Hand-over after the visit to a firm that rents out modular assembly stations. They need a compact guided pneumatic slide that pushes, lifts and stops small parts. Their units are re-set by many hands, knocked about and sent straight out again.

What it has to do:
- Stroke 25.4 mm. Push 132 N on the work at 6 bar, or carry 9.6 kg in any attitude. The supply can reach 10 bar, filtered, without oil.
- Loads range from 1 kg at 500 mm/s to 9.6 kg at 199 mm/s. Both ends of travel need a cushioned stop.
- The tool must not turn about the stroke.
- The hirer re-sets the extended position, from full stroke down, with one hand key and the slide still bolted on. A stop left loose must not let metal hit metal inside.
- Up to 20 cycles a minute, two shifts, in dry, dusty halls.
- Their depot renews seals and buffers with hand tools.

What it has to fit:
- Room 155 mm along the stroke (retracted), 90 mm wide and 45 mm deep, air fittings excluded. Mass at most 1.1 kg, since stations are carried by hand.
- Station: four screws on a 31.75 mm square, No. 10 from the front or 1/4-20 from behind. Two 3/16 inch dowels stand 31.75 mm apart, midway between the screw rows. Some stations have a 4 mm pin instead, 8.2 mm behind one dowel.
- Tooling: four 1/4-20 screws on 19.05 x 31.75 mm, two 3/16 inch dowels 31.75 mm apart.
- Air: 1/8 inch fittings. They stock tapered ones, and parallel G1/8 ones with a 6 mm stud, a 13 mm hexagon and an O-ring under the shoulder.
- They add their own 4 mm round magnetic switches, movable along the stroke.

The station supplies valve, throttles, dump valve and guards.

Volume is 3,000 a year. The maker is a machining shop for pneumatic parts. It has no taper taps or thread mill, and can't keep moulds or casting dies for small pieces.

**Design reasoning**

**1. What the loads ask of the cylinder**

A 16 mm bore gives 201 mm² x 0.6 MPa = 121 N, short of 132 N. A 20 mm bore gives 314 x 0.6 = 188 N, so the work takes 70 % and the rest covers friction and acceleration. With a 10 mm rod the pull is 236 x 0.6 = 141 N. Lifting 9.6 kg plus 0.48 kg of moving parts takes 99 N, so the slide can lift in either direction. At 10 bar the push is 314 N, which is the static case for cylinder and rod. A hanging load adds its 99 N at the stops.

The stops see 0.5 x 1.48 x 0.5² = 0.19 J with the light load and 0.5 x 10.08 x 0.199² = 0.20 J with the heavy one. I design for 0.2 J a stroke.

**2. One block between two shafts**

The cylinder is bored straight into an aluminium block, between two guide shafts. A tool plate joins rod and shafts, so the plate can't turn.

A cylinder in line behind a separate guide block would fit, but at a price. Plate 19, pad 3.5 and cylinder 64 leave 155 - 86.5 = 68.5 mm for the guide block, so the bushings stand closer together, and two blocks have to be made and lined up. Side by side, the slide takes 138.5 mm, which stays constant over the stroke.

The block's 73 mm is a sum: two 4.5 recesses, cap with its seal retainer 11, rod bush flange 2, gap 0.6, stroke 25.4, cushion 1.5, piston 15.5, gap 1.6 and plug 6.4. The axis lies 18.7 mm above the mounting face, so the 31 mm deep plate clears the station by 3.2 mm.

A steel block of this volume, about 146 cm³, would weigh 1.15 kg alone. Aluminium comes to 0.4 kg.

**3. Guiding a side load at full reach**

The station's screws pass between cylinder and shafts. With shafts at 27 mm from the axis, the wall from screw hole to bushing seat is 27 - 6.5 - 15.88 - 2.55 = 2.1 mm. Closer shafts would soon break through. A ball bushing 19 mm across already would, and knocks dent its tracks. I take PTFE-lined plain bushings, 12 x 13 x 15, two per shaft and 57 mm apart between centres.

Extended, the tool face stands 47.9 mm ahead of the block, 55.9 mm from the middle of the front bushing. A 94 N side load at the tool face puts 94 x (55.9 + 57) / 57 / 2 = 93 N on each front bushing, or 93 / (12 x 15) = 0.5 MPa. Shaft stress is 47 x 55.9 / 170 = 15 MPa. Bending at the tool is about 0.03 mm; 8 mm shafts would give five times that.

The shafts are C45, induction hardened, ground and hard chromed, since the duty adds up to about 1 km of sliding a day. Each bushing sits 0.5 mm below the end face, so the buffers strike the block and not a bushing edge.

**4. A stop the hirer can re-set**

A clamp collar on each shaft behind the block sets the extended position. Both screw heads face the port side, where a key reaches them. One collar alone would twist the plate with 314 x 27 = 8.5 N m; two balance. The price is that both must be set to one gauge.

At 10 bar each collar holds 157 N, or (314 + 99) / 2 = 206 N with the load hanging. A 10-32 screw at 3 N m, beyond the drag of its locking patch, pulls 3000 / (0.2 x 4.83) = 3,100 N. Two halves pressing at least that hard, with friction 0.1, hold 620 N.

NBR pads of 90 Shore A, 22 across and 3.5 thick, lie under the collars and between plate and block. If a collar is loose, a 1.5 mm cushion on the piston meets the rod bush flange 0.6 mm past full stroke. On the return, the piston stops 1.6 mm short of the rear plug.

**5. Air ports in a narrow rib**

Two round switch slots flank the port rib, which is 13 mm wide. The wall between port and slot is 1.1 mm. A tapered fitting driven three turns would wedge the port open by 3 x 0.94 / 16 = 0.18 mm, and the shop has no taper tap. So the ports are G1/8 with a 15 mm spot face: the shoulder ends the tightening and the O-ring seals there.

Full thread runs 5.2 mm deep. A relief below it, to 8 mm, takes the tap's lead and the stud's nose. The tightening limit is 5 N m, which puts 5000 / (0.2 x 9.73) = 2,570 N on the thread.

A 2.5 mm passage leads from each port to the bore. A 16 mm hub on the piston and a 17 mm boss on the front cap keep both passages open at the ends of travel.

**6. Closing the cylinder so that a depot can open it**

Plug and cap sit on shoulders under DIN 472 circlips, sunk below the end faces. The worst steady case is a loose stop at 10 bar with the load hanging: the front groove's wall then carries (314 + 99) / 35 = 12 MPa. O-rings of 1.5 mm cord in 1.2 mm deep grooves seal them.

The cap also holds a pressed-in sintered bronze bush and, in front of it, the rod seal with its wiper lip outward. A turned retainer under the same circlip shuts the seal in, against 75 N at 10 bar. Shut in by the bush instead, the seal would be out of reach of the depot's hand tools. The piston runs on an acetal wear ring and carries a magnet ring for the switches.

The rod is screwed into the piston against a shoulder. Flats, 10 across on the piston's hub and 8 across on the rod, take two spanners; with a plain hub the depot couldn't part them to renew the rod's O-ring. The M6 thread is tightened to 3 N m. Low-strength locking compound, at 5 MPa over 8 mm of thread, adds 5 x 3.14 x 6 x 8 x 3 = 2,260 N mm; a stronger one could twist the stud's 4.6 mm neck. So 5.3 N m frees the piston. That puts 640 N on each flat, 93 MPa at its edge, and 6061-T6 yields at 240 MPa. The neck is the weaker place: the compound alone puts 2,260 / 19.1 = 118 MPa of shear on it, with thread friction and preload on top, and annealed 303 yields at about 120 MPa in shear. So the rod needs cold-drawn bar of a stated yield, and the neck has to be worked out with it before release. At the plate the rod sits in an 11 mm recess with a 5.5 mm hole for its M5 screw, so it finds its own line and doesn't fight the shafts.

**7. Making 3,000 a year**

- Block: 6063-T6. The volume carries an extrusion die, which gives outline and undercut slots. It is sawn, machined, honed, hard anodised and polished in the bore. Cylinder and guide bores run right through, so one set-up finishes them parallel.
- Tool plate: 6061-T6, milled from flat bar. Its dowel holes run through, to be reamed with the shaft seats.
- Plug, cap, seal retainer and piston: turned from 6061-T6 bar, the piston's flats milled. Rod: turned and ground stainless 303. Collars: turned free-cutting steel, then drilled, tapped and slit.
- Pads and cushion: die-cut from sheet, so no moulds.
- Bought: bushings, circlips, seals, O-rings, wear ring, magnet, screws, label.

There are no cables or hoses; the station's air lines end at the two ports.

**8. Assembly and service**

1. Press four bushings into the block.
2. Fit the plug with its O-ring, then its circlip.
3. Fit cushion and O-ring to the rod, screw on the piston at 3 N m with low-strength locking compound, add magnet, seal and wear ring. Grease, and push in from the front.
4. Press the bush into the cap, add O-ring and seal, slide it over the rod, push it home with the seal retainer, fit the circlip.
5. Screw the shafts loosely to the plate, add pads, feed them through the block. Fit the rod screw and tighten all three.
6. Add rear pads and collars, set them on a gauge, clamp. Stick on the label.

For service, take off the collars, the rear pads and the rod screw. Plate and shafts then draw out forwards, and retainer, cap and piston follow once the front circlip is out. A pick lifts the rod seal out of the cap's front, and two spanners are meant to part rod and piston, once the stud's neck is shown to stand it.

**9. Check against the brief**

- Stroke 25.4 mm: met. Push 132 N: met, 188 N before friction.
- 9.6 kg in any attitude: met on force, and on shaft stress for a load centred at the tool face, 15 MPa where C45 yields at over 300. Loads that stand further out, and bushing play at the tool, are to be tested.
- Load and speed: 0.19 to 0.20 J of motion a stop, with the push still behind it. What the pads stand, and whether the collars keep their place in the blow, is to be tested. First the peak force on a collar has to be worked out from the pads' stiffness; if it passes 620 N, softer pads or a stronger clamp are needed. Top load and top speed don't hold together, so the throttles must be set to the load.
- 10 bar: met at the circlips, with 12 MPa on a groove wall that yields at 160 or more. The thin port wall is to be tested at 5 N m, and tapered studs must stay out.
- No turning: met, apart from bushing play.
- Re-setting with one key: met for the screws, which take the same key from the port side. The gauge that matches the two collars is a second tool, and the model doesn't have it yet. Either marks on the shafts must replace it, or the buyer must be asked whether a gauge may go with the slide.
- Loose stop: rubber meets the rod bush first; a full-speed blow is to be tested.
- Duty in dust, on air without oil, and knocks between hires: to be tested. The rod has a wiper, the shafts have none.
- Depot service: met for pads, cushion, both seals and the O-rings of plug and cap, with keys, circlip pliers, spanners and a pick. For the rod's O-ring it isn't shown until the stud's neck is worked out. The piston thread's hold under blows is to be tested.
- Room: met, 138.5 x 81.8 x 37.9 mm over the collar screws.
- Mass: met, 0.9 kg as the pieces add up.
- Station and tooling interfaces: met for hole patterns and threads. The dowel holes are close H7 ones, so how easily they slip over a pair of dowels is to be tested. Air: the parallel fittings screw in, but their O-ring has a land only 1.3 mm wide at one side, so the seal is to be tested. Missed for the tapered fittings. Somebody will try one, so before release each port needs an adapter, locked in, that takes both kinds of stud. A thread that suits pitches of 0.94 and 0.907 mm alike has to be worked out, and the adapter's seal on each kind and the torque that reaches the rib have to be tested. Switches fit; the magnet's reach is to be tested.
- 3,000 a year: met by the processes chosen.

There is no brake. A hanging load falls when the air is dumped, and the station, which guards the closing gaps, brings nothing to hold it: missed. Before release, the slide needs a device that holds the load once the air is gone; what kind, and whether it fits the room and mass left, has to be worked out. The model has neither this device nor the port adapters.

design.py (build123d, millimetres) builds the pieces and their assembly, and ends with product, the parts list, where each made piece names the folder of its shop programs. Its other words: bodies: what moves as one, the first standing still; joins: how the copies of a body hold; joints: a tree, each at 0 in the pose drawn; flexible: thin and springy; stops: copies that meet at the end of a range; order: each copy with the way it comes from, and how far; show: about six seconds of the product at work; stands: false if it is held, hung or bolted down; mounted: what a wall, door or bench holds; part_of: the larger machine; yearly: how many are made in a year; spec: the ratings, loads, sizes and flows of such a product; drives: what moves each axis; tools: tool points with their payload; tolerances: datums, sizes and fits that matter, by piece.

FILE: design.py
"""Compact guided pneumatic slide: 20 mm bore, 25.4 mm stroke, stop collars on the extend stroke.

z runs along the stroke, y across the guide shafts, +x out of the port face. It is drawn retracted, tool face down;
in use the body is bolted to a machine and the tool plate moves.
"""
import math

from build123d import *


BORE = 20
STROKE = 25.4
EDGE = 0.3  # edge break and small lead-in
LEAD_ANGLE = 30  # lead-ins that a seal passes

# Threads: major diameter, pitch, tap drill
UNC_1_4 = (6.35, 1.27, 5.1)  # 1/4-20 UNC
UNF_10 = (4.83, 0.794, 4.05)  # 10-32 UNF
G_1_8 = (9.73, 0.907, 8.7)
M5 = (5, 0.8, 4.2)
M6 = (6, 1, 5)

# Body: an extrusion along z, its front face on z = 0
BODY_L = 73
BODY_W = 76
BASE_X = -18.7  # mounting face
LOW_X = 15.2  # port face on the -y side
HIGH_X = 17.8  # port face on the +y side
RIB_X = 19.2
RIB_W = 13
CORNER_R = 0.4
BODY_EDGE = 0.25
LIP_R = 1
SLOT_X = 13.2  # slots for 4 mm round magnetic switches
SLOT_D = 4.2
SLOT_MOUTH = 3.2
SLOT_Y = (RIB_W + SLOT_MOUTH) / 2
SHAFT_Y = 27
RECESS_D = 22  # takes a DIN 472 22 x 1 circlip
RECESS_DEPTH = 6.4
RECESS_CHAMFER = 0.8
GROOVE_D = 23
GROOVE_W = 1.1
GROOVE_DEPTH = 4.4  # to its inner wall
BORE_LEAD = 0.4
PORT_END = 13.3  # from each end face
PORT_FACE_D, PORT_FACE_DEPTH = 15, 0.4  # spot face for a G1/8 fitting's shoulder and O-ring; it runs out at the rib's sides
PORT_X = RIB_X - PORT_FACE_DEPTH
PORT_MOUTH = 10  # a small chamfer, which leaves the O-ring its land
PORT_DEPTH = 8  # below the spot face; the floor is flat, to give the tap room over the cylinder
PORT_THREAD = 5.2  # full thread, from the spot face to the relief
PORT_RELIEF_D = 9.8  # from there to the floor: the tap's lead and the fitting's nose run out in it
ORIFICE_D = 2.5
MOUNT_PITCH = 31.75  # 1 1/4 inch square
MOUNT_END = 15.9  # from the front face
MOUNT_THREAD = 12
MOUNT_CBORE = 8.7  # for No. 10 socket screws
MOUNT_SEAT_X = 8.8
DOWEL_D = 4.76  # for 3/16 inch dowels
DOWEL_DRILL = 4.6
DOWEL_DEPTH = 6
DOWEL_Z = MOUNT_END + MOUNT_PITCH / 2
PIN_D = 4  # a third locating hole, on the +y side only
PIN_DRILL = 3.8
PIN_Z = DOWEL_Z + 8.2
DRILL_POINT = 140
DRILL_PAST = 1  # drilled depth beyond a reamed one

# Guide shafts and their bushings
SHAFT_D = 12
SHAFT_PLAY = 0.04  # as ground; 0.01 of hard chrome a side brings the shaft to the bushings' f7
SHAFT_L = 125.5
SHAFT_CHAMFER = 0.6
SHAFT_THREAD = 12
SHAFT_DRILL = 15
BUSH_D = 13  # thin-wall PTFE-lined bushings
BUSH_L = 15
BUSH_SINK = 0.5  # below the face when on its shoulder, so that the pads strike the body and not a bushing's edge
BUSH_SEAT = BUSH_SINK + BUSH_L
GUIDE_D = 12.4  # between the seats: clear of the shaft, and a shoulder for each bushing

# Tool plate: its tool face on z = 0
PLATE_T = 19
PLATE_W = BODY_W
PLATE_H = 31
PLATE_EDGE = 0.4
PLATE_R = 0.5
SHAFT_SEAT = 6
ROD_SEAT = 1
ROD_SEAT_D = 11  # wide of the rod, which finds its own place
HEAD_DEPTH = 6.5
SHAFT_SCREW = (6.6, 11, 16)  # clearance hole, counterbore, length
ROD_SCREW = (5.5, 10, 20)
TOOL_PITCH = 19.05  # tapped holes on 3/4 x 1 1/4 inch
TOOL_THREAD = 12
TOOL_DRILL = 15

# Stop collars and shock pads
COLLAR_D = 27.5
COLLAR_W = 12.7
COLLAR_R = 1  # blends both rims
SLIT_W = 1.2
RELIEF_R = 10  # the relief cut opposite the slit ends here
CLAMP_Y = 10
CLAMP_SEAT_X = 5
CLAMP_CBORE = 8.7
CLAMP_CLEAR = 5.1
CLAMP_L = 11.1  # 10-32 x 7/16 socket screw, ASME B18.3: its tip stays inside the collar
CLAMP_HEAD_D = 7.8
CLAMP_HEAD_H = 4.8
CLAMP_KEY = 3.97
PAD_D = 22
PAD_T = 3.5  # sheet of 90 Shore A
PAD_BORE = 11.5  # snug on the shaft

# Rear plug and front cap: their outer faces on z = 0, the cap's being that of its seal retainer
FLANGE_D = RECESS_D - 0.2
FLANGE_T = 1.9
SPIGOT_D = BORE - 0.06
PLUG_L = 6.4
O_RING = (17, 1.5)
O_GROOVE_D = 17.6
O_GROOVE_W = 2
O_GROOVE_Z = 3.2
CAP_L = 11
CAP_BOSS_D = 17  # leaves the front port open
GLAND_D = 14  # right through the cap: the rod bushing is pressed in from behind, and the rod seal goes in from the front
RETAINER_T = 1  # rim of the seal retainer, between cap and circlip
RETAINER_HOLE = 10.6
RETAINER_SPIGOT_D = GLAND_D - 0.2  # reaches in to the seal
ROD_SEAL_W = 3.1
ROD_SEAL_PLAY = 0.4  # to the bushing's end
ROD_BUSH_L = 8
ROD_BUSH_FLANGE_D, ROD_BUSH_FLANGE_T = 18, 2  # stops on the boss
ROD_BUSH_Z = CAP_L + ROD_BUSH_FLANGE_T - ROD_BUSH_L
ROD_SEAL_Z = ROD_BUSH_Z - ROD_SEAL_PLAY - ROD_SEAL_W
LIP_PRESS = 0.15  # each sealing lip, as sold, stands this far past its seat

# Piston: its front face on z = 0
PISTON_D = 19.6
PISTON_L = 15.5
PISTON_HUB_D = 16  # leaves the rear port open
PISTON_FLATS_AF = 10  # spanner flats on the hub
PISTON_GAP = 1.6  # to the rear plug when retracted: more than the pads give in a blow, plus the tolerances
LAND = 1
RING_PLAY = 0.1
WEAR_D, WEAR_W = 17, 3
MAGNET_D, MAGNET_W = 14, 3
SEAL_D, SEAL_W = 14, 2.4
SEAL_PLAY = 0.4
WEAR_Z = LAND
MAGNET_Z = WEAR_Z + WEAR_W + RING_PLAY + LAND
SEAL_Z = MAGNET_Z + MAGNET_W + RING_PLAY + LAND
HUB_Z = SEAL_Z + SEAL_W + SEAL_PLAY + LAND
PILOT_DEPTH = 5
CUSHION_D, CUSHION_BORE, CUSHION_T = 16, 9.5, 1.5  # helps the shock pads in a hard blow, and takes it all if a collar slips

# Piston rod: its front end on z = 0
ROD_D = 10
ROD_PLAY = 0.03
ROD_CHAMFER = 0.5
ROD_THREAD = 10.5
ROD_DRILL = 13
FLATS_AF, FLATS_L = 8, 6
STUD_L = 10
RELIEF_D, RELIEF_W = 4.6, 2
ROD_O_RING = (8, 1)
ROD_GROOVE_D, ROD_GROOVE_W = 8.4, 1.4
ROD_GROOVE_END = 1.5  # from the shoulder

# Bought parts
BUSH_JOINT = 0.2
RING_SPLIT = 1  # wear ring and magnet spring over the piston
WEAR_PLAY = 0.06
MAGNET_OD = 19.4
KNURLS, KNURL_W = 40, 0.2

# Circlip DIN 472 22 x 1
CLIP_T = 1
CLIP_LUG = 4.2
CLIP_B = 2.5
CLIP_HOLE = 2
CLIP_GAP = 5.1

# Type label, left blank
LABEL_L, LABEL_W, LABEL_T, LABEL_R = 26, 12.7, 0.1, 1
LABEL_X, LABEL_Z = -0.9, 28.7

# Heights in the retracted slide
FRONT = PLATE_T + PAD_T
REAR = FRONT + BODY_L
CLOSURE_DEPTH = RECESS_DEPTH - FLANGE_T
PISTON_AT = REAR - CLOSURE_DEPTH - PLUG_L - PISTON_GAP - PISTON_L
ROD_AT = PLATE_T - ROD_SEAT
ROD_L = PISTON_AT + PILOT_DEPTH - ROD_AT  # to its shoulder
ROD_GROOVE_Z = ROD_L - ROD_GROOVE_END - ROD_GROOVE_W
SHAFT_AT = PLATE_T - SHAFT_SEAT
COLLAR_AT = REAR + STROKE + PAD_T + COLLAR_W / 2

SIDES = (-1, 1)
SHAFTS = [(0, side * SHAFT_Y) for side in SIDES]
PORTS_Z = (PORT_END, BODY_L - PORT_END)
MOUNTS = [(side * MOUNT_PITCH / 2, MOUNT_END + row * MOUNT_PITCH) for side in SIDES for row in (0, 1)]  # y, z
DOWELS = [(side * MOUNT_PITCH / 2, DOWEL_Z) for side in SIDES]  # y, z
PIN = (MOUNT_PITCH / 2, PIN_Z)  # y, z
TOOL_HOLES = [(row * TOOL_PITCH / 2, side * MOUNT_PITCH / 2) for side in SIDES for row in SIDES]
TOOL_DOWELS = [(0, side * MOUNT_PITCH / 2) for side in SIDES]
STANDING = (Align.CENTER, Align.CENTER, Align.MIN)


def point_length(d, angle=DRILL_POINT):
    """Length of a drill's point."""
    return d / 2 / math.tan(math.radians(angle / 2))


def lead(width):
    """Length of a seal's lead-in of that radial width."""
    return width / math.tan(math.radians(LEAD_ANGLE))


def turned(outline):
    """A solid of revolution about z from (radius, z) corners."""
    with BuildPart() as solid:
        with BuildSketch(Plane.XZ) as section:
            Polygon(*outline, align=None)
        revolve(section.sketch, axis=Axis.Z)
    return solid.part


def drilled(steps, mouth=EDGE, angle=DRILL_POINT):
    """A hole along +z from z = 0: (diameter, depth) steps, a chamfered mouth, and a drill's point (angle None: a flat floor)."""
    first, (last, depth) = steps[0][0], steps[-1]
    outline, start = [(0, 0), (first / 2 + mouth, 0)], mouth
    for d, end in steps:
        outline += [(d / 2, start), (d / 2, end)]
        start = end
    return turned([*dict.fromkeys(outline), (0, depth + (point_length(last, angle) if angle else 0))])


def tapped(thread, length, depth, mouth=EDGE):
    """A blind tapped hole, its thread plain at the major diameter."""
    return drilled([(thread[0], length), (thread[2], depth)], mouth)


def facing(origin, way):
    """A place on a face, with z pointing into the metal."""
    return Plane(origin, z_dir=way).location


def body_section(stock=0):
    """The extruded outline, with the port rib between two switch slots; stock is left on the mounting face."""
    half, rib = BODY_W / 2, RIB_W / 2
    with BuildSketch() as section:
        Polygon((BASE_X - stock, -half), (LOW_X, -half), (LOW_X, -rib), (RIB_X, -rib), (RIB_X, rib), (HIGH_X, rib), (HIGH_X, half), (BASE_X - stock, half), align=None)
        with Locations([(SLOT_X, side * SLOT_Y) for side in SIDES]):
            Circle(SLOT_D / 2, mode=Mode.SUBTRACT)
            Rectangle(RIB_X, SLOT_MOUTH, align=(Align.MIN, Align.CENTER), mode=Mode.SUBTRACT)
        fillet(section.vertices().filter_by(lambda v: v.X >= HIGH_X - 0.01 and 0 < v.Y < SHAFT_Y), LIP_R)
        fillet(section.vertices().filter_by(lambda v: v.X >= LOW_X - 0.01 and (v.Y < 0 or v.Y > SHAFT_Y)), CORNER_R)
        if stock:
            fillet(section.vertices().group_by(Axis.X)[0], CORNER_R)
        else:
            chamfer(section.vertices().group_by(Axis.X)[0], EDGE)
    return section.sketch


def make_cylinder_body():
    recess, groove, bore = RECESS_D / 2, GROOVE_D / 2, BORE / 2
    closure_seat = turned([
        (0, 0), (recess + RECESS_CHAMFER, 0), (recess, RECESS_CHAMFER), (recess, GROOVE_DEPTH - GROOVE_W), (groove, GROOVE_DEPTH - GROOVE_W),
        (groove, GROOVE_DEPTH), (recess, GROOVE_DEPTH), (recess, RECESS_DEPTH), (bore + BORE_LEAD, RECESS_DEPTH),
        (bore, RECESS_DEPTH + lead(BORE_LEAD)), (0, RECESS_DEPTH + lead(BORE_LEAD))])
    bush_seat = drilled([(BUSH_D, BUSH_SEAT), (GUIDE_D, BODY_L / 2)], angle=None)
    port = drilled([(G_1_8[0], PORT_THREAD), (PORT_RELIEF_D, PORT_DEPTH)], (PORT_MOUTH - G_1_8[0]) / 2, angle=None)
    orifice = drilled([(ORIFICE_D, PORT_X)], 0)
    mount = tapped(UNC_1_4, MOUNT_THREAD, RIB_X - BASE_X)
    counterbores = {side: drilled([(MOUNT_CBORE, x - MOUNT_SEAT_X)], angle=None) for side, x in zip(SIDES, (LOW_X, HIGH_X))}
    dowel = drilled([(DOWEL_D, DOWEL_DEPTH), (DOWEL_DRILL, DOWEL_DEPTH + DRILL_PAST)])
    pin = drilled([(PIN_D, DOWEL_DEPTH), (PIN_DRILL, DOWEL_DEPTH + DRILL_PAST)])
    section = body_section()
    with BuildPart() as body:
        extrude(section, amount=BODY_L, dir=(0, 0, 1))
        chamfer(body.edges().filter_by(Plane.XY), BODY_EDGE)
        # The cylinder and both guide bores run right through, so that one set-up finishes them parallel; the bushing seats are centred on them
        Cylinder(bore, BODY_L, align=STANDING, mode=Mode.SUBTRACT)
        for z, way in ((0, 1), (BODY_L, -1)):
            with Locations(facing((0, 0, z), (0, 0, way))):
                add(closure_seat, mode=Mode.SUBTRACT)
            with Locations([facing((x, y, z), (0, 0, way)) for x, y in SHAFTS]):
                add(bush_seat, mode=Mode.SUBTRACT)
        # Air ports for G1/8 fittings, each with its spot face and its passage into the bore
        with Locations([facing((PORT_X, 0, z), (-1, 0, 0)) for z in PORTS_Z]):
            Cylinder(PORT_FACE_D / 2, PORT_FACE_DEPTH, align=(Align.CENTER, Align.CENTER, Align.MAX), mode=Mode.SUBTRACT)
            add(port, mode=Mode.SUBTRACT)
            add(orifice, mode=Mode.SUBTRACT)
        # Mounting holes: 1/4-20 from the mounting face, or No. 10 screws right through from the port face
        with Locations([facing((BASE_X, y, z), (1, 0, 0)) for y, z in MOUNTS]):
            add(mount, mode=Mode.SUBTRACT)
        for side, x in zip(SIDES, (LOW_X, HIGH_X)):
            with Locations([facing((x, y, z), (-1, 0, 0)) for y, z in MOUNTS if y * side > 0]):
                add(counterbores[side], mode=Mode.SUBTRACT)
        with Locations([facing((BASE_X, y, z), (1, 0, 0)) for y, z in DOWELS]):
            add(dowel, mode=Mode.SUBTRACT)
        with Locations(facing((BASE_X, *PIN), (1, 0, 0))):
            add(pin, mode=Mode.SUBTRACT)
    return body.part


def make_tool_plate():
    shaft_seat = drilled([(SHAFT_D, SHAFT_SEAT)], angle=None)
    rod_seat = drilled([(ROD_SEAT_D, ROD_SEAT)], angle=None)
    shaft_screw, rod_screw = (drilled([(cbore, HEAD_DEPTH), (hole, PLATE_T)], angle=None) for hole, cbore, _ in (SHAFT_SCREW, ROD_SCREW))
    tool_hole = tapped(UNC_1_4, TOOL_THREAD, TOOL_DRILL)
    dowel = drilled([(DOWEL_D, PLATE_T / 2)], angle=None)
    with BuildPart() as plate:
        with BuildSketch():
            RectangleRounded(PLATE_H, PLATE_W, PLATE_R)
        extrude(amount=PLATE_T)
        chamfer(plate.edges().filter_by(Plane.XY), PLATE_EDGE)
        with Locations([facing((x, y, PLATE_T), (0, 0, -1)) for x, y in SHAFTS]):
            add(shaft_seat, mode=Mode.SUBTRACT)
        with Locations(facing((0, 0, PLATE_T), (0, 0, -1))):
            add(rod_seat, mode=Mode.SUBTRACT)
        with Locations(SHAFTS):
            add(shaft_screw, mode=Mode.SUBTRACT)
        add(rod_screw, mode=Mode.SUBTRACT)
        # Tool face: four 1/4-20 holes, and two 3/16 inch dowel holes that run through, to be reamed with the shaft seats
        with Locations(TOOL_HOLES):
            add(tool_hole, mode=Mode.SUBTRACT)
        with Locations([facing((x, y, z), (0, 0, way)) for x, y in TOOL_DOWELS for z, way in ((0, 1), (PLATE_T, -1))]):
            add(dowel, mode=Mode.SUBTRACT)
    return plate.part


def make_guide_shaft():
    screw_hole = tapped(M6, SHAFT_THREAD, SHAFT_DRILL)
    with BuildPart() as shaft:
        Cylinder((SHAFT_D - SHAFT_PLAY) / 2, SHAFT_L, align=STANDING)
        chamfer(shaft.edges().filter_by(GeomType.CIRCLE), SHAFT_CHAMFER)
        add(screw_hole, mode=Mode.SUBTRACT)
    return shaft.part


def make_stop_collar():
    """Slit toward -y, screw head toward +x, z = 0 at its middle: turned over, it serves the other shaft."""
    with BuildPart() as collar:
        Cylinder(COLLAR_D / 2, COLLAR_W)
        fillet(collar.edges().filter_by(GeomType.CIRCLE), COLLAR_R)
        Hole(SHAFT_D / 2)
        chamfer(collar.edges().filter_by(GeomType.CIRCLE).filter_by(lambda e: abs(e.radius - SHAFT_D / 2) < 0.01), EDGE)
        with Locations((0, RELIEF_R, 0)):
            Box(SLIT_W, COLLAR_D, COLLAR_W, align=(Align.CENTER, Align.MAX, Align.CENTER), mode=Mode.SUBTRACT)
        for d, start, way in ((CLAMP_CBORE, CLAMP_SEAT_X, 1), (CLAMP_CLEAR, 0, 1), (UNF_10[0], 0, -1)):
            with Locations(facing((start, -CLAMP_Y, 0), (way, 0, 0))):
                Cylinder(d / 2, COLLAR_D / 2, align=STANDING, mode=Mode.SUBTRACT)
    return collar.part


def flat_ring(d, bore, thickness):
    with BuildPart() as ring:
        with BuildSketch():
            Circle(d / 2)
            Circle(bore / 2, mode=Mode.SUBTRACT)
        extrude(amount=thickness)
    return ring.part


def make_shock_pad():
    return flat_ring(PAD_D, PAD_BORE, PAD_T)


def make_cushion_pad():
    return flat_ring(CUSHION_D, CUSHION_BORE, CUSHION_T)


def closure_outline(face=0):
    """Flange and spigot that plug and cap share, as (radius, z) from the outer face inward."""
    flange, spigot = FLANGE_D / 2, SPIGOT_D / 2
    return [(flange - EDGE / 2, face), (flange, face + EDGE / 2), (flange, FLANGE_T), (spigot, FLANGE_T), (spigot, PLUG_L - EDGE), (spigot - EDGE, PLUG_L)]


def make_rear_plug():
    blank = turned([(0, 0), *closure_outline(), (0, PLUG_L)])
    groove = flat_ring(RECESS_D, O_GROOVE_D, O_GROOVE_W)
    with BuildPart() as plug:
        add(blank)
        with Locations((0, 0, O_GROOVE_Z)):
            add(groove, mode=Mode.SUBTRACT)
    return plug.part


def make_front_cap():
    boss = CAP_BOSS_D / 2
    blank = turned([(0, RETAINER_T), *closure_outline(RETAINER_T), (boss, PLUG_L), (boss, CAP_L - EDGE), (boss - EDGE, CAP_L), (0, CAP_L)])
    groove = flat_ring(RECESS_D, O_GROOVE_D, O_GROOVE_W)
    gland = GLAND_D / 2
    rod_way = turned([
        (0, RETAINER_T), (gland + EDGE, RETAINER_T), (gland, RETAINER_T + lead(EDGE)), (gland, CAP_L - lead(BORE_LEAD)), (gland + BORE_LEAD, CAP_L), (0, CAP_L)])
    with BuildPart() as cap:
        add(blank)
        with Locations((0, 0, O_GROOVE_Z)):
            add(groove, mode=Mode.SUBTRACT)
        add(rod_way, mode=Mode.SUBTRACT)
    return cap.part


def make_seal_retainer():
    """Shuts the rod seal into the cap; the circlip holds both."""
    flange, spigot, hole = FLANGE_D / 2, RETAINER_SPIGOT_D / 2, RETAINER_HOLE / 2
    return turned([
        (hole, 0), (flange - EDGE / 2, 0), (flange, EDGE / 2), (flange, RETAINER_T), (spigot, RETAINER_T), (spigot, ROD_SEAL_Z), (hole, ROD_SEAL_Z)])


PISTON_GROOVES = [(WEAR_D, WEAR_Z, WEAR_W + RING_PLAY), (MAGNET_D, MAGNET_Z, MAGNET_W + RING_PLAY), (SEAL_D, SEAL_Z, SEAL_W + SEAL_PLAY)]  # floor, start, width


def make_piston():
    rim, hub = PISTON_D / 2, PISTON_HUB_D / 2
    blank = turned([(0, 0), (rim - EDGE, 0), (rim, EDGE), (rim, HUB_Z - EDGE), (rim - EDGE, HUB_Z), (hub, HUB_Z), (hub, PISTON_L - EDGE), (hub - EDGE, PISTON_L), (0, PISTON_L)])
    grooves = [(z, flat_ring(BORE, d, width)) for d, z, width in PISTON_GROOVES]
    pilot = ROD_D / 2
    rod_seat = turned([(0, 0), (pilot + BORE_LEAD, 0), (pilot, lead(BORE_LEAD)), (pilot, PILOT_DEPTH), (M6[0] / 2, PILOT_DEPTH), (M6[0] / 2, PISTON_L), (0, PISTON_L)])
    with BuildPart() as piston:
        add(blank)
        for z, groove in grooves:
            with Locations((0, 0, z)):
                add(groove, mode=Mode.SUBTRACT)
        add(rod_seat, mode=Mode.SUBTRACT)
        for side, align in zip(SIDES, (Align.MAX, Align.MIN)):  # spanner flats, to unscrew it from the rod
            with Locations((0, side * PISTON_FLATS_AF / 2, HUB_Z)):
                Box(BORE, BORE, PISTON_L, align=(Align.CENTER, align, Align.MIN), mode=Mode.SUBTRACT)
    return piston.part


def make_piston_rod():
    rod, stud, relief, tip = (ROD_D - ROD_PLAY) / 2, M6[0] / 2, RELIEF_D / 2, ROD_L + STUD_L
    blank = turned([
        (0, 0), (rod - ROD_CHAMFER, 0), (rod, lead(ROD_CHAMFER)), (rod, ROD_L - EDGE), (rod - EDGE, ROD_L), (relief, ROD_L), (relief, ROD_L + RELIEF_W),
        (stud, ROD_L + RELIEF_W), (stud, tip - (stud - relief)), (relief, tip), (0, tip)])
    groove = flat_ring(BORE, ROD_GROOVE_D, ROD_GROOVE_W)
    screw_hole = tapped(M5, ROD_THREAD, ROD_DRILL)
    with BuildPart() as piston_rod:
        add(blank)
        with Locations((0, 0, ROD_GROOVE_Z)):
            add(groove, mode=Mode.SUBTRACT)
        add(screw_hole, mode=Mode.SUBTRACT)
        with BuildSketch(Plane.XZ):  # spanner flats, which run out in ramps that the rod seal can climb
            flat, clear = FLATS_AF / 2, ROD_D / 2
            Polygon((flat, 0), (clear, 0), (clear, FLATS_L + lead(clear - flat)), (flat, FLATS_L), align=None)
            mirror(about=Plane.YZ)
        extrude(amount=ROD_D, both=True, mode=Mode.SUBTRACT)
    return piston_rod.part


# Bought parts

def socket_screw(d, length, head_d, head_h, key, knurls=0):
    """Its origin is under the head; the shank points to -z."""
    with BuildPart() as screw:
        Cylinder(head_d / 2, head_h, align=STANDING)
        chamfer(screw.edges().sort_by(Axis.Z)[-1], head_h / 10)
        Cylinder(d / 2, length, align=(Align.CENTER, Align.CENTER, Align.MAX))
        chamfer(screw.edges().sort_by(Axis.Z)[0], d / 10)
        with BuildSketch(Plane.XY.offset(head_h)):
            RegularPolygon(key / 2, 6, major_radius=False)
        extrude(amount=-0.55 * head_h, mode=Mode.SUBTRACT)
        if knurls:
            with BuildSketch(Plane.XY.offset(head_h / 5)):
                with PolarLocations(head_d / 2, knurls):
                    Rectangle(KNURL_W, KNURL_W, rotation=45)
            extrude(amount=head_h, mode=Mode.SUBTRACT)
    return screw.part


def make_collar_screw():
    return socket_screw(UNF_10[0], CLAMP_L, CLAMP_HEAD_D, CLAMP_HEAD_H, CLAMP_KEY, knurls=KNURLS)


def make_shaft_screw():
    return socket_screw(M6[0], SHAFT_SCREW[2], 10, 6, 5)  # ISO 4762


def make_rod_screw():
    return socket_screw(M5[0], ROD_SCREW[2], 8.5, 5, 4)  # ISO 4762


def make_guide_bushing():
    """PTFE-lined steel strip, its joint toward -y. Sold oversize, and drawn as pressed into its H7 seat."""
    wall = (BUSH_D - SHAFT_D) / 2
    with BuildPart() as bush:
        Cylinder(BUSH_D / 2, BUSH_L, align=STANDING)
        chamfer(bush.edges().filter_by(GeomType.CIRCLE), 0.6 * wall, 0.2 * wall, reference=bush.faces().filter_by(GeomType.CYLINDER)[0])
        Hole(SHAFT_D / 2)
        chamfer(bush.edges().filter_by(GeomType.CIRCLE).filter_by(lambda e: abs(e.radius - SHAFT_D / 2) < 0.01), 0.3 * wall)
        with Locations((0, -BUSH_D / 2, 0)):
            Box(BUSH_JOINT, BUSH_D, BUSH_L, align=STANDING, mode=Mode.SUBTRACT)
    return bush.part


def make_rod_bushing():
    """Oil-soaked sintered bronze, its flange toward +z. Sold oversize, and drawn as pressed into its H7 seat."""
    with BuildPart() as bush:
        Cylinder(GLAND_D / 2, ROD_BUSH_L, align=STANDING)
        with Locations((0, 0, ROD_BUSH_L - ROD_BUSH_FLANGE_T)):
            Cylinder(ROD_BUSH_FLANGE_D / 2, ROD_BUSH_FLANGE_T, align=STANDING)
        Hole(ROD_D / 2)
        rims = bush.edges().filter_by(GeomType.CIRCLE).group_by(Axis.Z)
        chamfer(rims[0] + rims[-1], EDGE)
    return bush.part


def make_circlip():
    """As sprung into its groove, the gap toward -y."""
    outer = GROOVE_D / 2
    reach, across = outer - CLIP_LUG + CLIP_HOLE, CLIP_GAP / 2 + CLIP_HOLE
    turn = math.asin(across / reach)
    with BuildPart() as ring:
        with BuildSketch() as flat:
            Circle(outer + CLIP_B)
            with Locations((0, -0.2 * CLIP_B)):
                Circle(outer - 0.8 * CLIP_B, mode=Mode.SUBTRACT)  # the ring thins toward its lugs
            with Locations(Location((0, 0, 0), (0, 0, math.degrees(turn)))):
                with Locations((-CLIP_GAP / 4, -outer)):
                    Rectangle(2 * CLIP_HOLE + CLIP_GAP / 2, 2 * CLIP_LUG)
            mirror(about=Plane.YZ)
            Circle(outer, mode=Mode.INTERSECT)
            Rectangle(CLIP_GAP, 2 * outer, align=(Align.CENTER, Align.MAX), mode=Mode.SUBTRACT)
            fillet(flat.vertices(), 0.2 * CLIP_B)
            with Locations([(side * across, -reach * math.cos(turn)) for side in SIDES]):
                Circle(CLIP_HOLE / 2, mode=Mode.SUBTRACT)  # for the pliers
        extrude(amount=CLIP_T)
    return ring.part


def o_ring(bore, cord):
    with BuildPart() as ring:
        Torus((bore + cord) / 2, cord / 2)
    return ring.part


def make_closure_o_ring():
    return o_ring(*O_RING)


def make_rod_o_ring():
    return o_ring(*ROD_O_RING)


def make_piston_seal():
    """Double-acting seal of oval section, z = 0 at its middle."""
    with BuildPart() as seal:
        with BuildSketch(Plane.XZ):
            with Locations(((BORE + SEAL_D) / 4, 0)):
                SlotOverall((BORE - SEAL_D) / 2 + 3 * LIP_PRESS, SEAL_W)
        revolve(axis=Axis.Z)
    return seal.part


def make_rod_seal():
    """U-cup open toward +z, the air side, with a wiper lip at its heel."""
    rod, floor, h = ROD_D / 2, GLAND_D / 2, ROD_SEAL_W
    middle = (rod + floor) / 2
    return turned([
        (rod - LIP_PRESS, 0), (floor - LIP_PRESS, 0), (floor, 0.5 * h), (floor + LIP_PRESS, 0.9 * h), (floor - 0.4, h), (middle, 0.55 * h),
        (rod + 0.4, h), (rod - LIP_PRESS, 0.9 * h), (rod + 0.2, 0.45 * h), (rod + 0.2, 0.25 * h)])


def split_ring(d, bore, width):
    with BuildPart() as ring:
        with BuildSketch():
            Circle(d / 2)
            Circle(bore / 2, mode=Mode.SUBTRACT)
            Rectangle(RING_SPLIT, d, align=(Align.CENTER, Align.MAX), mode=Mode.SUBTRACT)
        extrude(amount=width)
    return ring.part


def make_wear_ring():
    return split_ring(BORE - WEAR_PLAY, WEAR_D, WEAR_W)


def make_magnet_ring():
    return split_ring(MAGNET_OD, MAGNET_D, MAGNET_W)


def make_label():
    with BuildPart() as label:
        with BuildSketch():
            RectangleRounded(LABEL_W, LABEL_L, LABEL_R)
        extrude(amount=LABEL_T)
    return label.part


if __name__ == "__main__":
    bushing, circlip, closure_ring = make_guide_bushing(), make_circlip(), make_closure_o_ring()
    shaft, shaft_screw, pad = make_guide_shaft(), make_shaft_screw(), make_shock_pad()
    collar, collar_screw = make_stop_collar(), make_collar_screw()
    over = Rot(180, 0, 0)
    cap_at, plug_at = Pos(0, 0, FRONT + CLOSURE_DEPTH), Pos(0, 0, REAR - CLOSURE_DEPTH) * over
    collars = [Pos(0, -SHAFT_Y, COLLAR_AT), Pos(0, SHAFT_Y, COLLAR_AT) * over]
    assembly = Compound(children=[
        Pos(0, 0, FRONT) * make_cylinder_body(),  # Cylinder body-1
        *[Pos(x, y, z) * Rot(0, 0, 180 * (y < 0)) * bushing for z in (FRONT + BUSH_SINK, REAR - BUSH_SINK - BUSH_L) for x, y in SHAFTS],  # Guide bushing
        plug_at * make_rear_plug(),  # Rear plug-1
        cap_at * make_front_cap(),  # Front cap-1
        cap_at * make_seal_retainer(),  # Seal retainer-1
        *[at * Pos(0, 0, O_GROOVE_Z + O_GROOVE_W / 2) * closure_ring for at in (plug_at, cap_at)],  # Closure O-ring
        *[Pos(0, 0, z) * Rot(0, 0, 90) * circlip for z in (REAR - GROOVE_DEPTH, FRONT + GROOVE_DEPTH - CLIP_T)],  # Circlip
        cap_at * Pos(0, 0, ROD_BUSH_Z) * make_rod_bushing(),  # Rod bushing-1
        cap_at * Pos(0, 0, ROD_SEAL_Z) * make_rod_seal(),  # Rod seal-1
        Pos(LABEL_X, BODY_W / 2, FRONT + LABEL_Z) * Rot(-90, 0, 0) * make_label(),  # Label-1
        Pos(0, 0, PISTON_AT) * make_piston(),  # Piston-1
        Pos(0, 0, PISTON_AT + WEAR_Z + RING_PLAY / 2) * make_wear_ring(),  # Wear ring-1
        Pos(0, 0, PISTON_AT + MAGNET_Z + RING_PLAY / 2) * make_magnet_ring(),  # Magnet ring-1
        Pos(0, 0, PISTON_AT + SEAL_Z + (SEAL_W + SEAL_PLAY) / 2) * make_piston_seal(),  # Piston seal-1
        Pos(0, 0, PISTON_AT - CUSHION_T) * make_cushion_pad(),  # Cushion pad-1
        Pos(0, 0, ROD_AT) * make_piston_rod(),  # Piston rod-1
        Pos(0, 0, ROD_AT + ROD_GROOVE_Z + ROD_GROOVE_W / 2) * make_rod_o_ring(),  # Rod O-ring-1
        Pos(0, 0, 0) * make_tool_plate(),  # Tool plate-1
        Pos(0, 0, HEAD_DEPTH) * over * make_rod_screw(),  # Rod screw, thread lock-1
        *[Pos(x, y, SHAFT_AT) * shaft for x, y in SHAFTS],  # Guide shaft
        *[Pos(x, y, HEAD_DEPTH) * over * shaft_screw for x, y in SHAFTS],  # Shaft screw, thread lock
        *[Pos(x, y, z) * pad for z in (PLATE_T, REAR + STROKE) for x, y in SHAFTS],  # Shock pad
        *[at * collar for at in collars],  # Stop collar
        *[at * Pos(CLAMP_SEAT_X, -CLAMP_Y, 0) * Rot(0, 90, 0) * collar_screw for at in collars],  # Collar screw
    ])


def copies(name, *numbers):
    return [f"{name}-{n}" for n in numbers]


def thread(size, start, end, male=False):
    return {"male": male, "d": size[0], "pitch": size[1], "from": list(start), "to": list(end)}


def fit(d, z, size, axis=(0, 0), **more):
    """Limits on a diameter about an axis along z."""
    return {"at": [axis[0] + d / 2, axis[1], z], "size": size, **more}


def both_ends(depth):
    """The heights that lie so far in from the body's end faces."""
    return depth, BODY_L - depth


BAR, RATED_BAR = 6, 10  # usual and highest supply
PISTON_AREA = math.pi * BORE**2 / 4
UP, DOWN = [0, 0, 1], [0, 0, -1]
PAYLOAD_KG, CARRIAGE_KG, TOP_SPEED = 9.6, 0.48, 500
STOP_JOULES = 0.2  # the most that one pair of shock pads takes at a stroke's end
GENERAL = "ISO 2768-mK"
SPIGOT_Z = (FLANGE_T + O_GROOVE_Z) / 2
CLOSURE_DATUMS = [[SPIGOT_D / 2, 0, SPIGOT_Z]]
CLOSURE_FITS = [
    {"at": [(FLANGE_D + SPIGOT_D) / 4, 0, FLANGE_T], "place": 0.05},  # leaves the circlip room to spring in
    fit(FLANGE_D, 0.8 * FLANGE_T, "h11"),
    fit(SPIGOT_D, SPIGOT_Z, "h8"),
    fit(O_GROOVE_D, O_GROOVE_Z + O_GROOVE_W / 2, "h9", ra=1.6)]

# Supply: filtered air from the machine's 5/2 valve, through meter-out throttles; its dump valve is the emergency stop.
# The ports take parallel G1/8 fittings, which stop on the spot face and seal there with an O-ring: 3 to 5 N m, no tape, no tapered studs.
# Rear port: extends, 188 N at 6 bar. Front port: retracts, 141 N at 6 bar. The slide carries no cable, board or switch.
# The machine guards the closing gaps at plate and collars. Nothing yet holds a hanging load when the air is dumped.
product = {
    "name": "Compact guided pneumatic slide, 20 mm bore x 25.4 mm stroke",
    "yearly": 3000,
    "pieces": {
        "Cylinder body": {"folder": "cylinder_body", "material": "aluminium 6063-T6", "finish": "aluminium"},
        "Tool plate": {"folder": "tool_plate", "material": "aluminium 6061-T6", "finish": "aluminium"},
        "Guide shaft": {"folder": "guide_shaft", "material": "steel C45", "finish": "chrome"},
        "Stop collar": {"folder": "stop_collar", "material": "free-cutting steel 11SMnPb30", "finish": "blackened steel",
                        "threads": [thread(UNF_10, (-SLIT_W / 2, -CLAMP_Y, 0), (-COLLAR_D / 3, -CLAMP_Y, 0))]},
        "Rear plug": {"folder": "rear_plug", "material": "aluminium 6061-T6", "finish": "aluminium"},
        "Front cap": {"folder": "front_cap", "material": "aluminium 6061-T6", "finish": "aluminium"},
        "Seal retainer": {"folder": "seal_retainer", "material": "aluminium 6061-T6", "finish": "aluminium"},
        "Piston": {"folder": "piston", "material": "aluminium 6061-T6", "finish": "aluminium",
                   "threads": [thread(M6, (0, 0, PILOT_DEPTH), (0, 0, PISTON_L))]},
        "Piston rod": {"folder": "piston_rod", "material": "stainless steel 303", "finish": "stainless steel",
                       "threads": [thread(M6, (0, 0, ROD_L + RELIEF_W), (0, 0, ROD_L + STUD_L), male=True)]},
        "Shock pad": {"folder": "shock_pad", "material": "rubber NBR", "finish": "black rubber"},
        "Cushion pad": {"folder": "cushion_pad", "material": "rubber NBR", "finish": "black rubber"},
        "Guide bushing": {"bought": "thin-wall wrapped composite bush 12 x 13 x 15", "material": "mild steel strip with sintered bronze and PTFE lining", "finish": "dark bronze", "grams": 2.1},
        "Rod bushing": {"bought": "flanged sintered bush 10 x 14 x 8, flange 18 x 2", "material": "sintered bronze SINT-A50, oil-soaked", "finish": "bronze", "grams": 5.3},
        "Circlip": {"bought": "bore circlip DIN 472 22 x 1, groove 23 x 1.1", "material": "spring steel", "finish": "steel", "grams": 1, "flexible": True},
        "Closure O-ring": {"bought": "ORING 17x1.5", "material": "rubber NBR", "finish": "black rubber"},
        "Rod O-ring": {"bought": "ORING 8x1", "material": "rubber NBR", "finish": "black rubber"},
        "Piston seal": {"bought": "pneumatic piston seal 20 x 14 x 2.4, double-acting, NBR, 10 bar", "material": "rubber NBR", "finish": "black rubber", "grams": 0.5},
        "Rod seal": {"bought": "pneumatic rod seal with wiper 10 x 14 x 3.1, NBR, 10 bar", "material": "rubber NBR", "finish": "black rubber", "grams": 0.3},
        "Wear ring": {"bought": "split piston wear ring 20 x 17 x 3", "material": "acetal (POM)", "finish": "white plastic", "grams": 0.4, "flexible": True},
        "Magnet ring": {"bought": "split rubber-bonded ferrite magnet ring 19.4 x 14 x 3, for 20 mm cylinders", "material": "rubber NBR", "finish": "brown rubber", "grams": 1.5},  # NBR filled with ferrite
        "Label": {"bought": "self-adhesive polyester label 26 x 12.7", "material": "PET", "finish": "#d9dad6 plastic", "grams": 0.05},
        "Collar screw": {"bought": "socket head cap screw 10-32 UNF x 7/16, ASME B18.3, with nylon locking patch", "material": "alloy steel 42CrMo4", "finish": "dark grey steel", "grams": 3,
                         "threads": [thread(UNF_10, (0, 0, 0), (0, 0, -CLAMP_L), male=True)]},
        "Shaft screw, thread lock": {"bought": f"ISO4762 M6x{SHAFT_SCREW[2]}", "finish": "blackened steel"},
        "Rod screw, thread lock": {"bought": f"ISO4762 M5x{ROD_SCREW[2]}", "finish": "blackened steel"},
    },
    "bodies": {
        "body": ["Cylinder body-1"],
        "carriage": ["Tool plate-1", "Piston-1", "Piston rod-1", "Wear ring-1", "Magnet ring-1", "Piston seal-1", "Cushion pad-1", "Rod O-ring-1",
                     "Rod screw, thread lock-1", *copies("Guide shaft", 1, 2), *copies("Shaft screw, thread lock", 1, 2), *copies("Shock pad", 1, 2, 3, 4),
                     *copies("Stop collar", 1, 2), *copies("Collar screw", 1, 2)],
    },
    "joins": [
        *[[bushing, "Cylinder body-1", "press"] for bushing in copies("Guide bushing", 1, 2, 3, 4)],
        ["Rod bushing-1", "Front cap-1", "press"],
        ["Label-1", "Cylinder body-1", "glue"],
        ["Piston-1", "Piston rod-1", "glue"],  # low-strength locking compound on the thread
        ["Cushion pad-1", "Piston rod-1", "press"],
        *[[f"Shock pad-{n + row}", f"Guide shaft-{n}", "press"] for n in (1, 2) for row in (0, 2)],
        *[[f"Stop collar-{n}", f"Guide shaft-{n}", "clamp"] for n in (1, 2)],
    ],
    # Clamping the collars nearer the body shortens the stroke; they are taken as fast at the full stroke
    "joints": [{"name": "stroke", "type": "slide", "on": "body", "moves": "carriage", "at": [0, 0, FRONT], "axis": DOWN, "range": [0, STROKE]}],
    "stops": [{"joint": "stroke", "at": at, "between": [pad, "Cylinder body-1"]} for at, pair in ((0, (1, 2)), (STROKE, (3, 4))) for pad in copies("Shock pad", *pair)],
    # The forces are those of the push, at 6 and 10 bar; the pull is a quarter less, 141 and 236 N
    "drives": [{"joint": "stroke", "by": ["Cylinder body-1", "Piston-1"], "rated": round(PISTON_AREA * BAR / 10), "peak": round(PISTON_AREA * RATED_BAR / 10), "speed": TOP_SPEED}],
    # The payload is half of the push at 6 bar. Top payload and top speed don't hold together: the throttles are set by "load_and_speed" in spec
    "tools": [{"on": "Tool plate-1", "at": [0, 0, 0], "payload_kg": PAYLOAD_KG}],
    # Cylinder, rod, seals and O-rings go in with NBR-safe lithium grease, NLGI 2, which lasts on air without oil
    "order": [
        {"put": ["Cylinder body-1"]},
        {"put": copies("Guide bushing", 1, 2), "from": DOWN, "travel": 20},
        {"put": copies("Guide bushing", 3, 4), "from": UP, "travel": 20},
        {"group": "plug", "steps": [{"put": ["Rear plug-1"]}, {"put": ["Closure O-ring-1"], "from": DOWN, "travel": 8}]},
        {"put": ["@plug"], "from": UP, "travel": 15},
        {"put": ["Circlip-1"], "from": UP, "travel": 8},
        {"group": "piston", "steps": [
            {"put": ["Piston rod-1"]},
            {"put": ["Cushion pad-1"], "from": UP, "travel": 22},
            {"put": ["Rod O-ring-1"], "from": UP, "travel": 18},
            {"put": ["Piston-1"], "from": UP, "travel": 20},
            {"put": ["Magnet ring-1"], "from": UP, "travel": 15},
            {"put": ["Piston seal-1"], "from": UP, "travel": 10},
            {"put": ["Wear ring-1"], "from": DOWN, "travel": 60}]},
        {"put": ["@piston"], "from": DOWN, "travel": 70},
        {"group": "cap", "steps": [
            {"put": ["Front cap-1"]},
            {"put": ["Closure O-ring-2"], "from": UP, "travel": 14},
            {"put": ["Rod bushing-1"], "from": UP, "travel": 12},
            {"put": ["Rod seal-1"], "from": DOWN, "travel": 8}]},
        {"put": ["@cap"], "from": DOWN, "travel": 28},
        {"put": ["Seal retainer-1"], "from": DOWN, "travel": 14},
        {"put": ["Circlip-2"], "from": DOWN, "travel": 14},
        {"group": "guide", "steps": [
            {"put": ["Tool plate-1"]},
            {"put": copies("Guide shaft", 1, 2), "from": UP, "travel": 12},
            {"put": copies("Shaft screw, thread lock", 1, 2), "from": DOWN, "travel": 28},  # run in loose here, tightened with the rod screw
            {"put": copies("Shock pad", 1, 2), "from": UP, "travel": 125}]},
        {"put": ["@guide"], "from": DOWN, "travel": 125},
        {"put": ["Rod screw, thread lock-1"], "from": DOWN, "travel": 32},
        {"put": copies("Shock pad", 3, 4), "from": UP, "travel": 22},
        {"put": copies("Stop collar", 1, 2), "from": UP, "travel": 20},
        {"put": copies("Collar screw", 1, 2), "from": [1, 0, 0], "travel": 25},
        {"put": ["Label-1"], "from": [0, 1, 0], "travel": 10},
    ],
    "show": [
        {"move": {"stroke": STROKE}, "seconds": 1.2}, {"move": {"stroke": STROKE}, "seconds": 0.5},
        {"move": {"stroke": 0}, "seconds": 1.2}, {"move": {"stroke": 0}, "seconds": 0.5},
        *[{"move": {"stroke": to}, "seconds": 0.6} for to in (STROKE, 0, STROKE, 0)],
    ],
    "tolerances": {
        "Cylinder body": {"general": GENERAL, "datums": [[BASE_X, 0, BODY_L / 2], [0, BORE / 2, BODY_L / 2], [0, MOUNT_PITCH / 2, 0]], "features": [
            fit(BORE, BODY_L / 2, "H8", ra=0.4),  # as coated and polished
            *[fit(RECESS_D, z, "H11") for z in both_ends((GROOVE_DEPTH + RECESS_DEPTH) / 2)],
            *[fit(GROOVE_D, z, "H12") for z in both_ends(GROOVE_DEPTH - GROOVE_W / 2)],
            *[{"at": [0, (RECESS_D + GROOVE_D) / 4, z], "place": 0.05} for z in both_ends(GROOVE_DEPTH - GROOVE_W)],
            *[{"at": [0, (RECESS_D / 2 + BORE / 2 + BORE_LEAD) / 2, z], "place": 0.05} for z in both_ends(RECESS_DEPTH)],
            *[{"at": [PORT_X, 0, z + (PORT_MOUTH + PORT_FACE_D) / 4], "place": 0.1, "ra": 1.6} for z in PORTS_Z],
            *[fit(BUSH_D, z, "H7", shaft, position=0.02) for shaft in SHAFTS for z in both_ends(BUSH_SEAT / 2)],
            *[{"at": [BASE_X + DOWEL_DEPTH / 2, y, z], "size": "H7", "position": 0.02} for y, z in (*DOWELS, PIN)]]},
        "Tool plate": {"general": GENERAL, "datums": [[0, MOUNT_PITCH / 4, PLATE_T], *[[x + SHAFT_D / 2, y, PLATE_T - SHAFT_SEAT / 2] for x, y in SHAFTS]], "features": [
            *[fit(SHAFT_D, PLATE_T - SHAFT_SEAT / 2, "H7", shaft, position=0.03) for shaft in SHAFTS],
            *[fit(DOWEL_D, PLATE_T / 4, "H7", dowel, position=0.02) for dowel in TOOL_DOWELS]]},
        "Guide shaft": {"features": [fit(SHAFT_D - SHAFT_PLAY, SHAFT_L / 2, "h6", ra=0.4)]},
        "Stop collar": {"features": [fit(SHAFT_D, 0, "H7")]},
        "Piston rod": {"features": [fit(ROD_D - ROD_PLAY, ROD_L / 2, "js6", ra=0.2), fit(ROD_GROOVE_D, ROD_GROOVE_Z + ROD_GROOVE_W / 2, "h9", ra=1.6)]},
        "Piston": {"general": GENERAL, "datums": [[WEAR_D / 2, 0, WEAR_Z + WEAR_W / 2]], "features": [
            fit(ROD_D, PILOT_DEPTH / 2, "H8", position=0.03, ra=1.6),
            fit(PISTON_D, MAGNET_Z - LAND / 2, "h11"),
            fit(WEAR_D, WEAR_Z + WEAR_W / 2, "h8"),
            fit(MAGNET_D, MAGNET_Z + MAGNET_W / 2, "h11"),
            fit(SEAL_D, SEAL_Z + SEAL_W / 2, "h9", ra=1.6)]},
        "Rear plug": {"general": GENERAL, "datums": CLOSURE_DATUMS, "features": CLOSURE_FITS},
        "Front cap": {"general": GENERAL, "datums": CLOSURE_DATUMS, "features": [*CLOSURE_FITS, fit(GLAND_D, ROD_BUSH_Z, "H7", position=0.03, ra=0.8)]},
        "Seal retainer": {"general": GENERAL, "datums": [[RETAINER_SPIGOT_D / 2, 0, (RETAINER_T + ROD_SEAL_Z) / 2]], "features": [
            {"at": [(FLANGE_D + RETAINER_SPIGOT_D) / 4, 0, RETAINER_T], "place": 0.05},
            fit(FLANGE_D, RETAINER_T / 2, "h11")]},
    },
    "stands": False,
    "mounted": ["Cylinder body-1"],
    "part_of": "assembly machine",
    "spec": {
        "size": [2 * (SHAFT_Y + CLAMP_Y) + CLAMP_HEAD_D, RIB_X - BASE_X, SHAFT_AT + SHAFT_L],
        "grams": 900,
        "stop_joules": STOP_JOULES,
        "load_and_speed": [{"payload_kg": kg, "speed": min(TOP_SPEED, int(1000 * math.sqrt(2 * STOP_JOULES / (kg + CARRIAGE_KG))))} for kg in (1, 2, 5, PAYLOAD_KG)],
        "mates": [["Cylinder body-1", "G1/8"], ["Cylinder body-1", "1/4-20"], ["Tool plate-1", "1/4-20"]],
        "work": [{"drive": "stroke", "by": "fluid", "out": "stroke", "travel": STROKE, "newtons": 132, "rated": round(PISTON_AREA * BAR / 10)}],
        "loads": [{"in": "Cylinder body-1", "bar": RATED_BAR}, {"on": "Tool plate-1", "newtons": round(PISTON_AREA * RATED_BAR / 10), "way": UP, "at": [0, 0, 0]}],
        "flows": [
            {"of": "air", "bar": RATED_BAR, "in": [RIB_X - 2, 0, FRONT + PORTS_Z[1]], "out": [(BORE + PISTON_HUB_D) / 4, 0, PISTON_AT + PISTON_L - 1], "bore": 2},
            {"of": "air", "bar": RATED_BAR, "in": [RIB_X - 2, 0, FRONT + PORTS_Z[0]], "out": [(BORE + ROD_D) / 4, 0, PISTON_AT - STROKE / 2], "bore": 2}],
    },
}
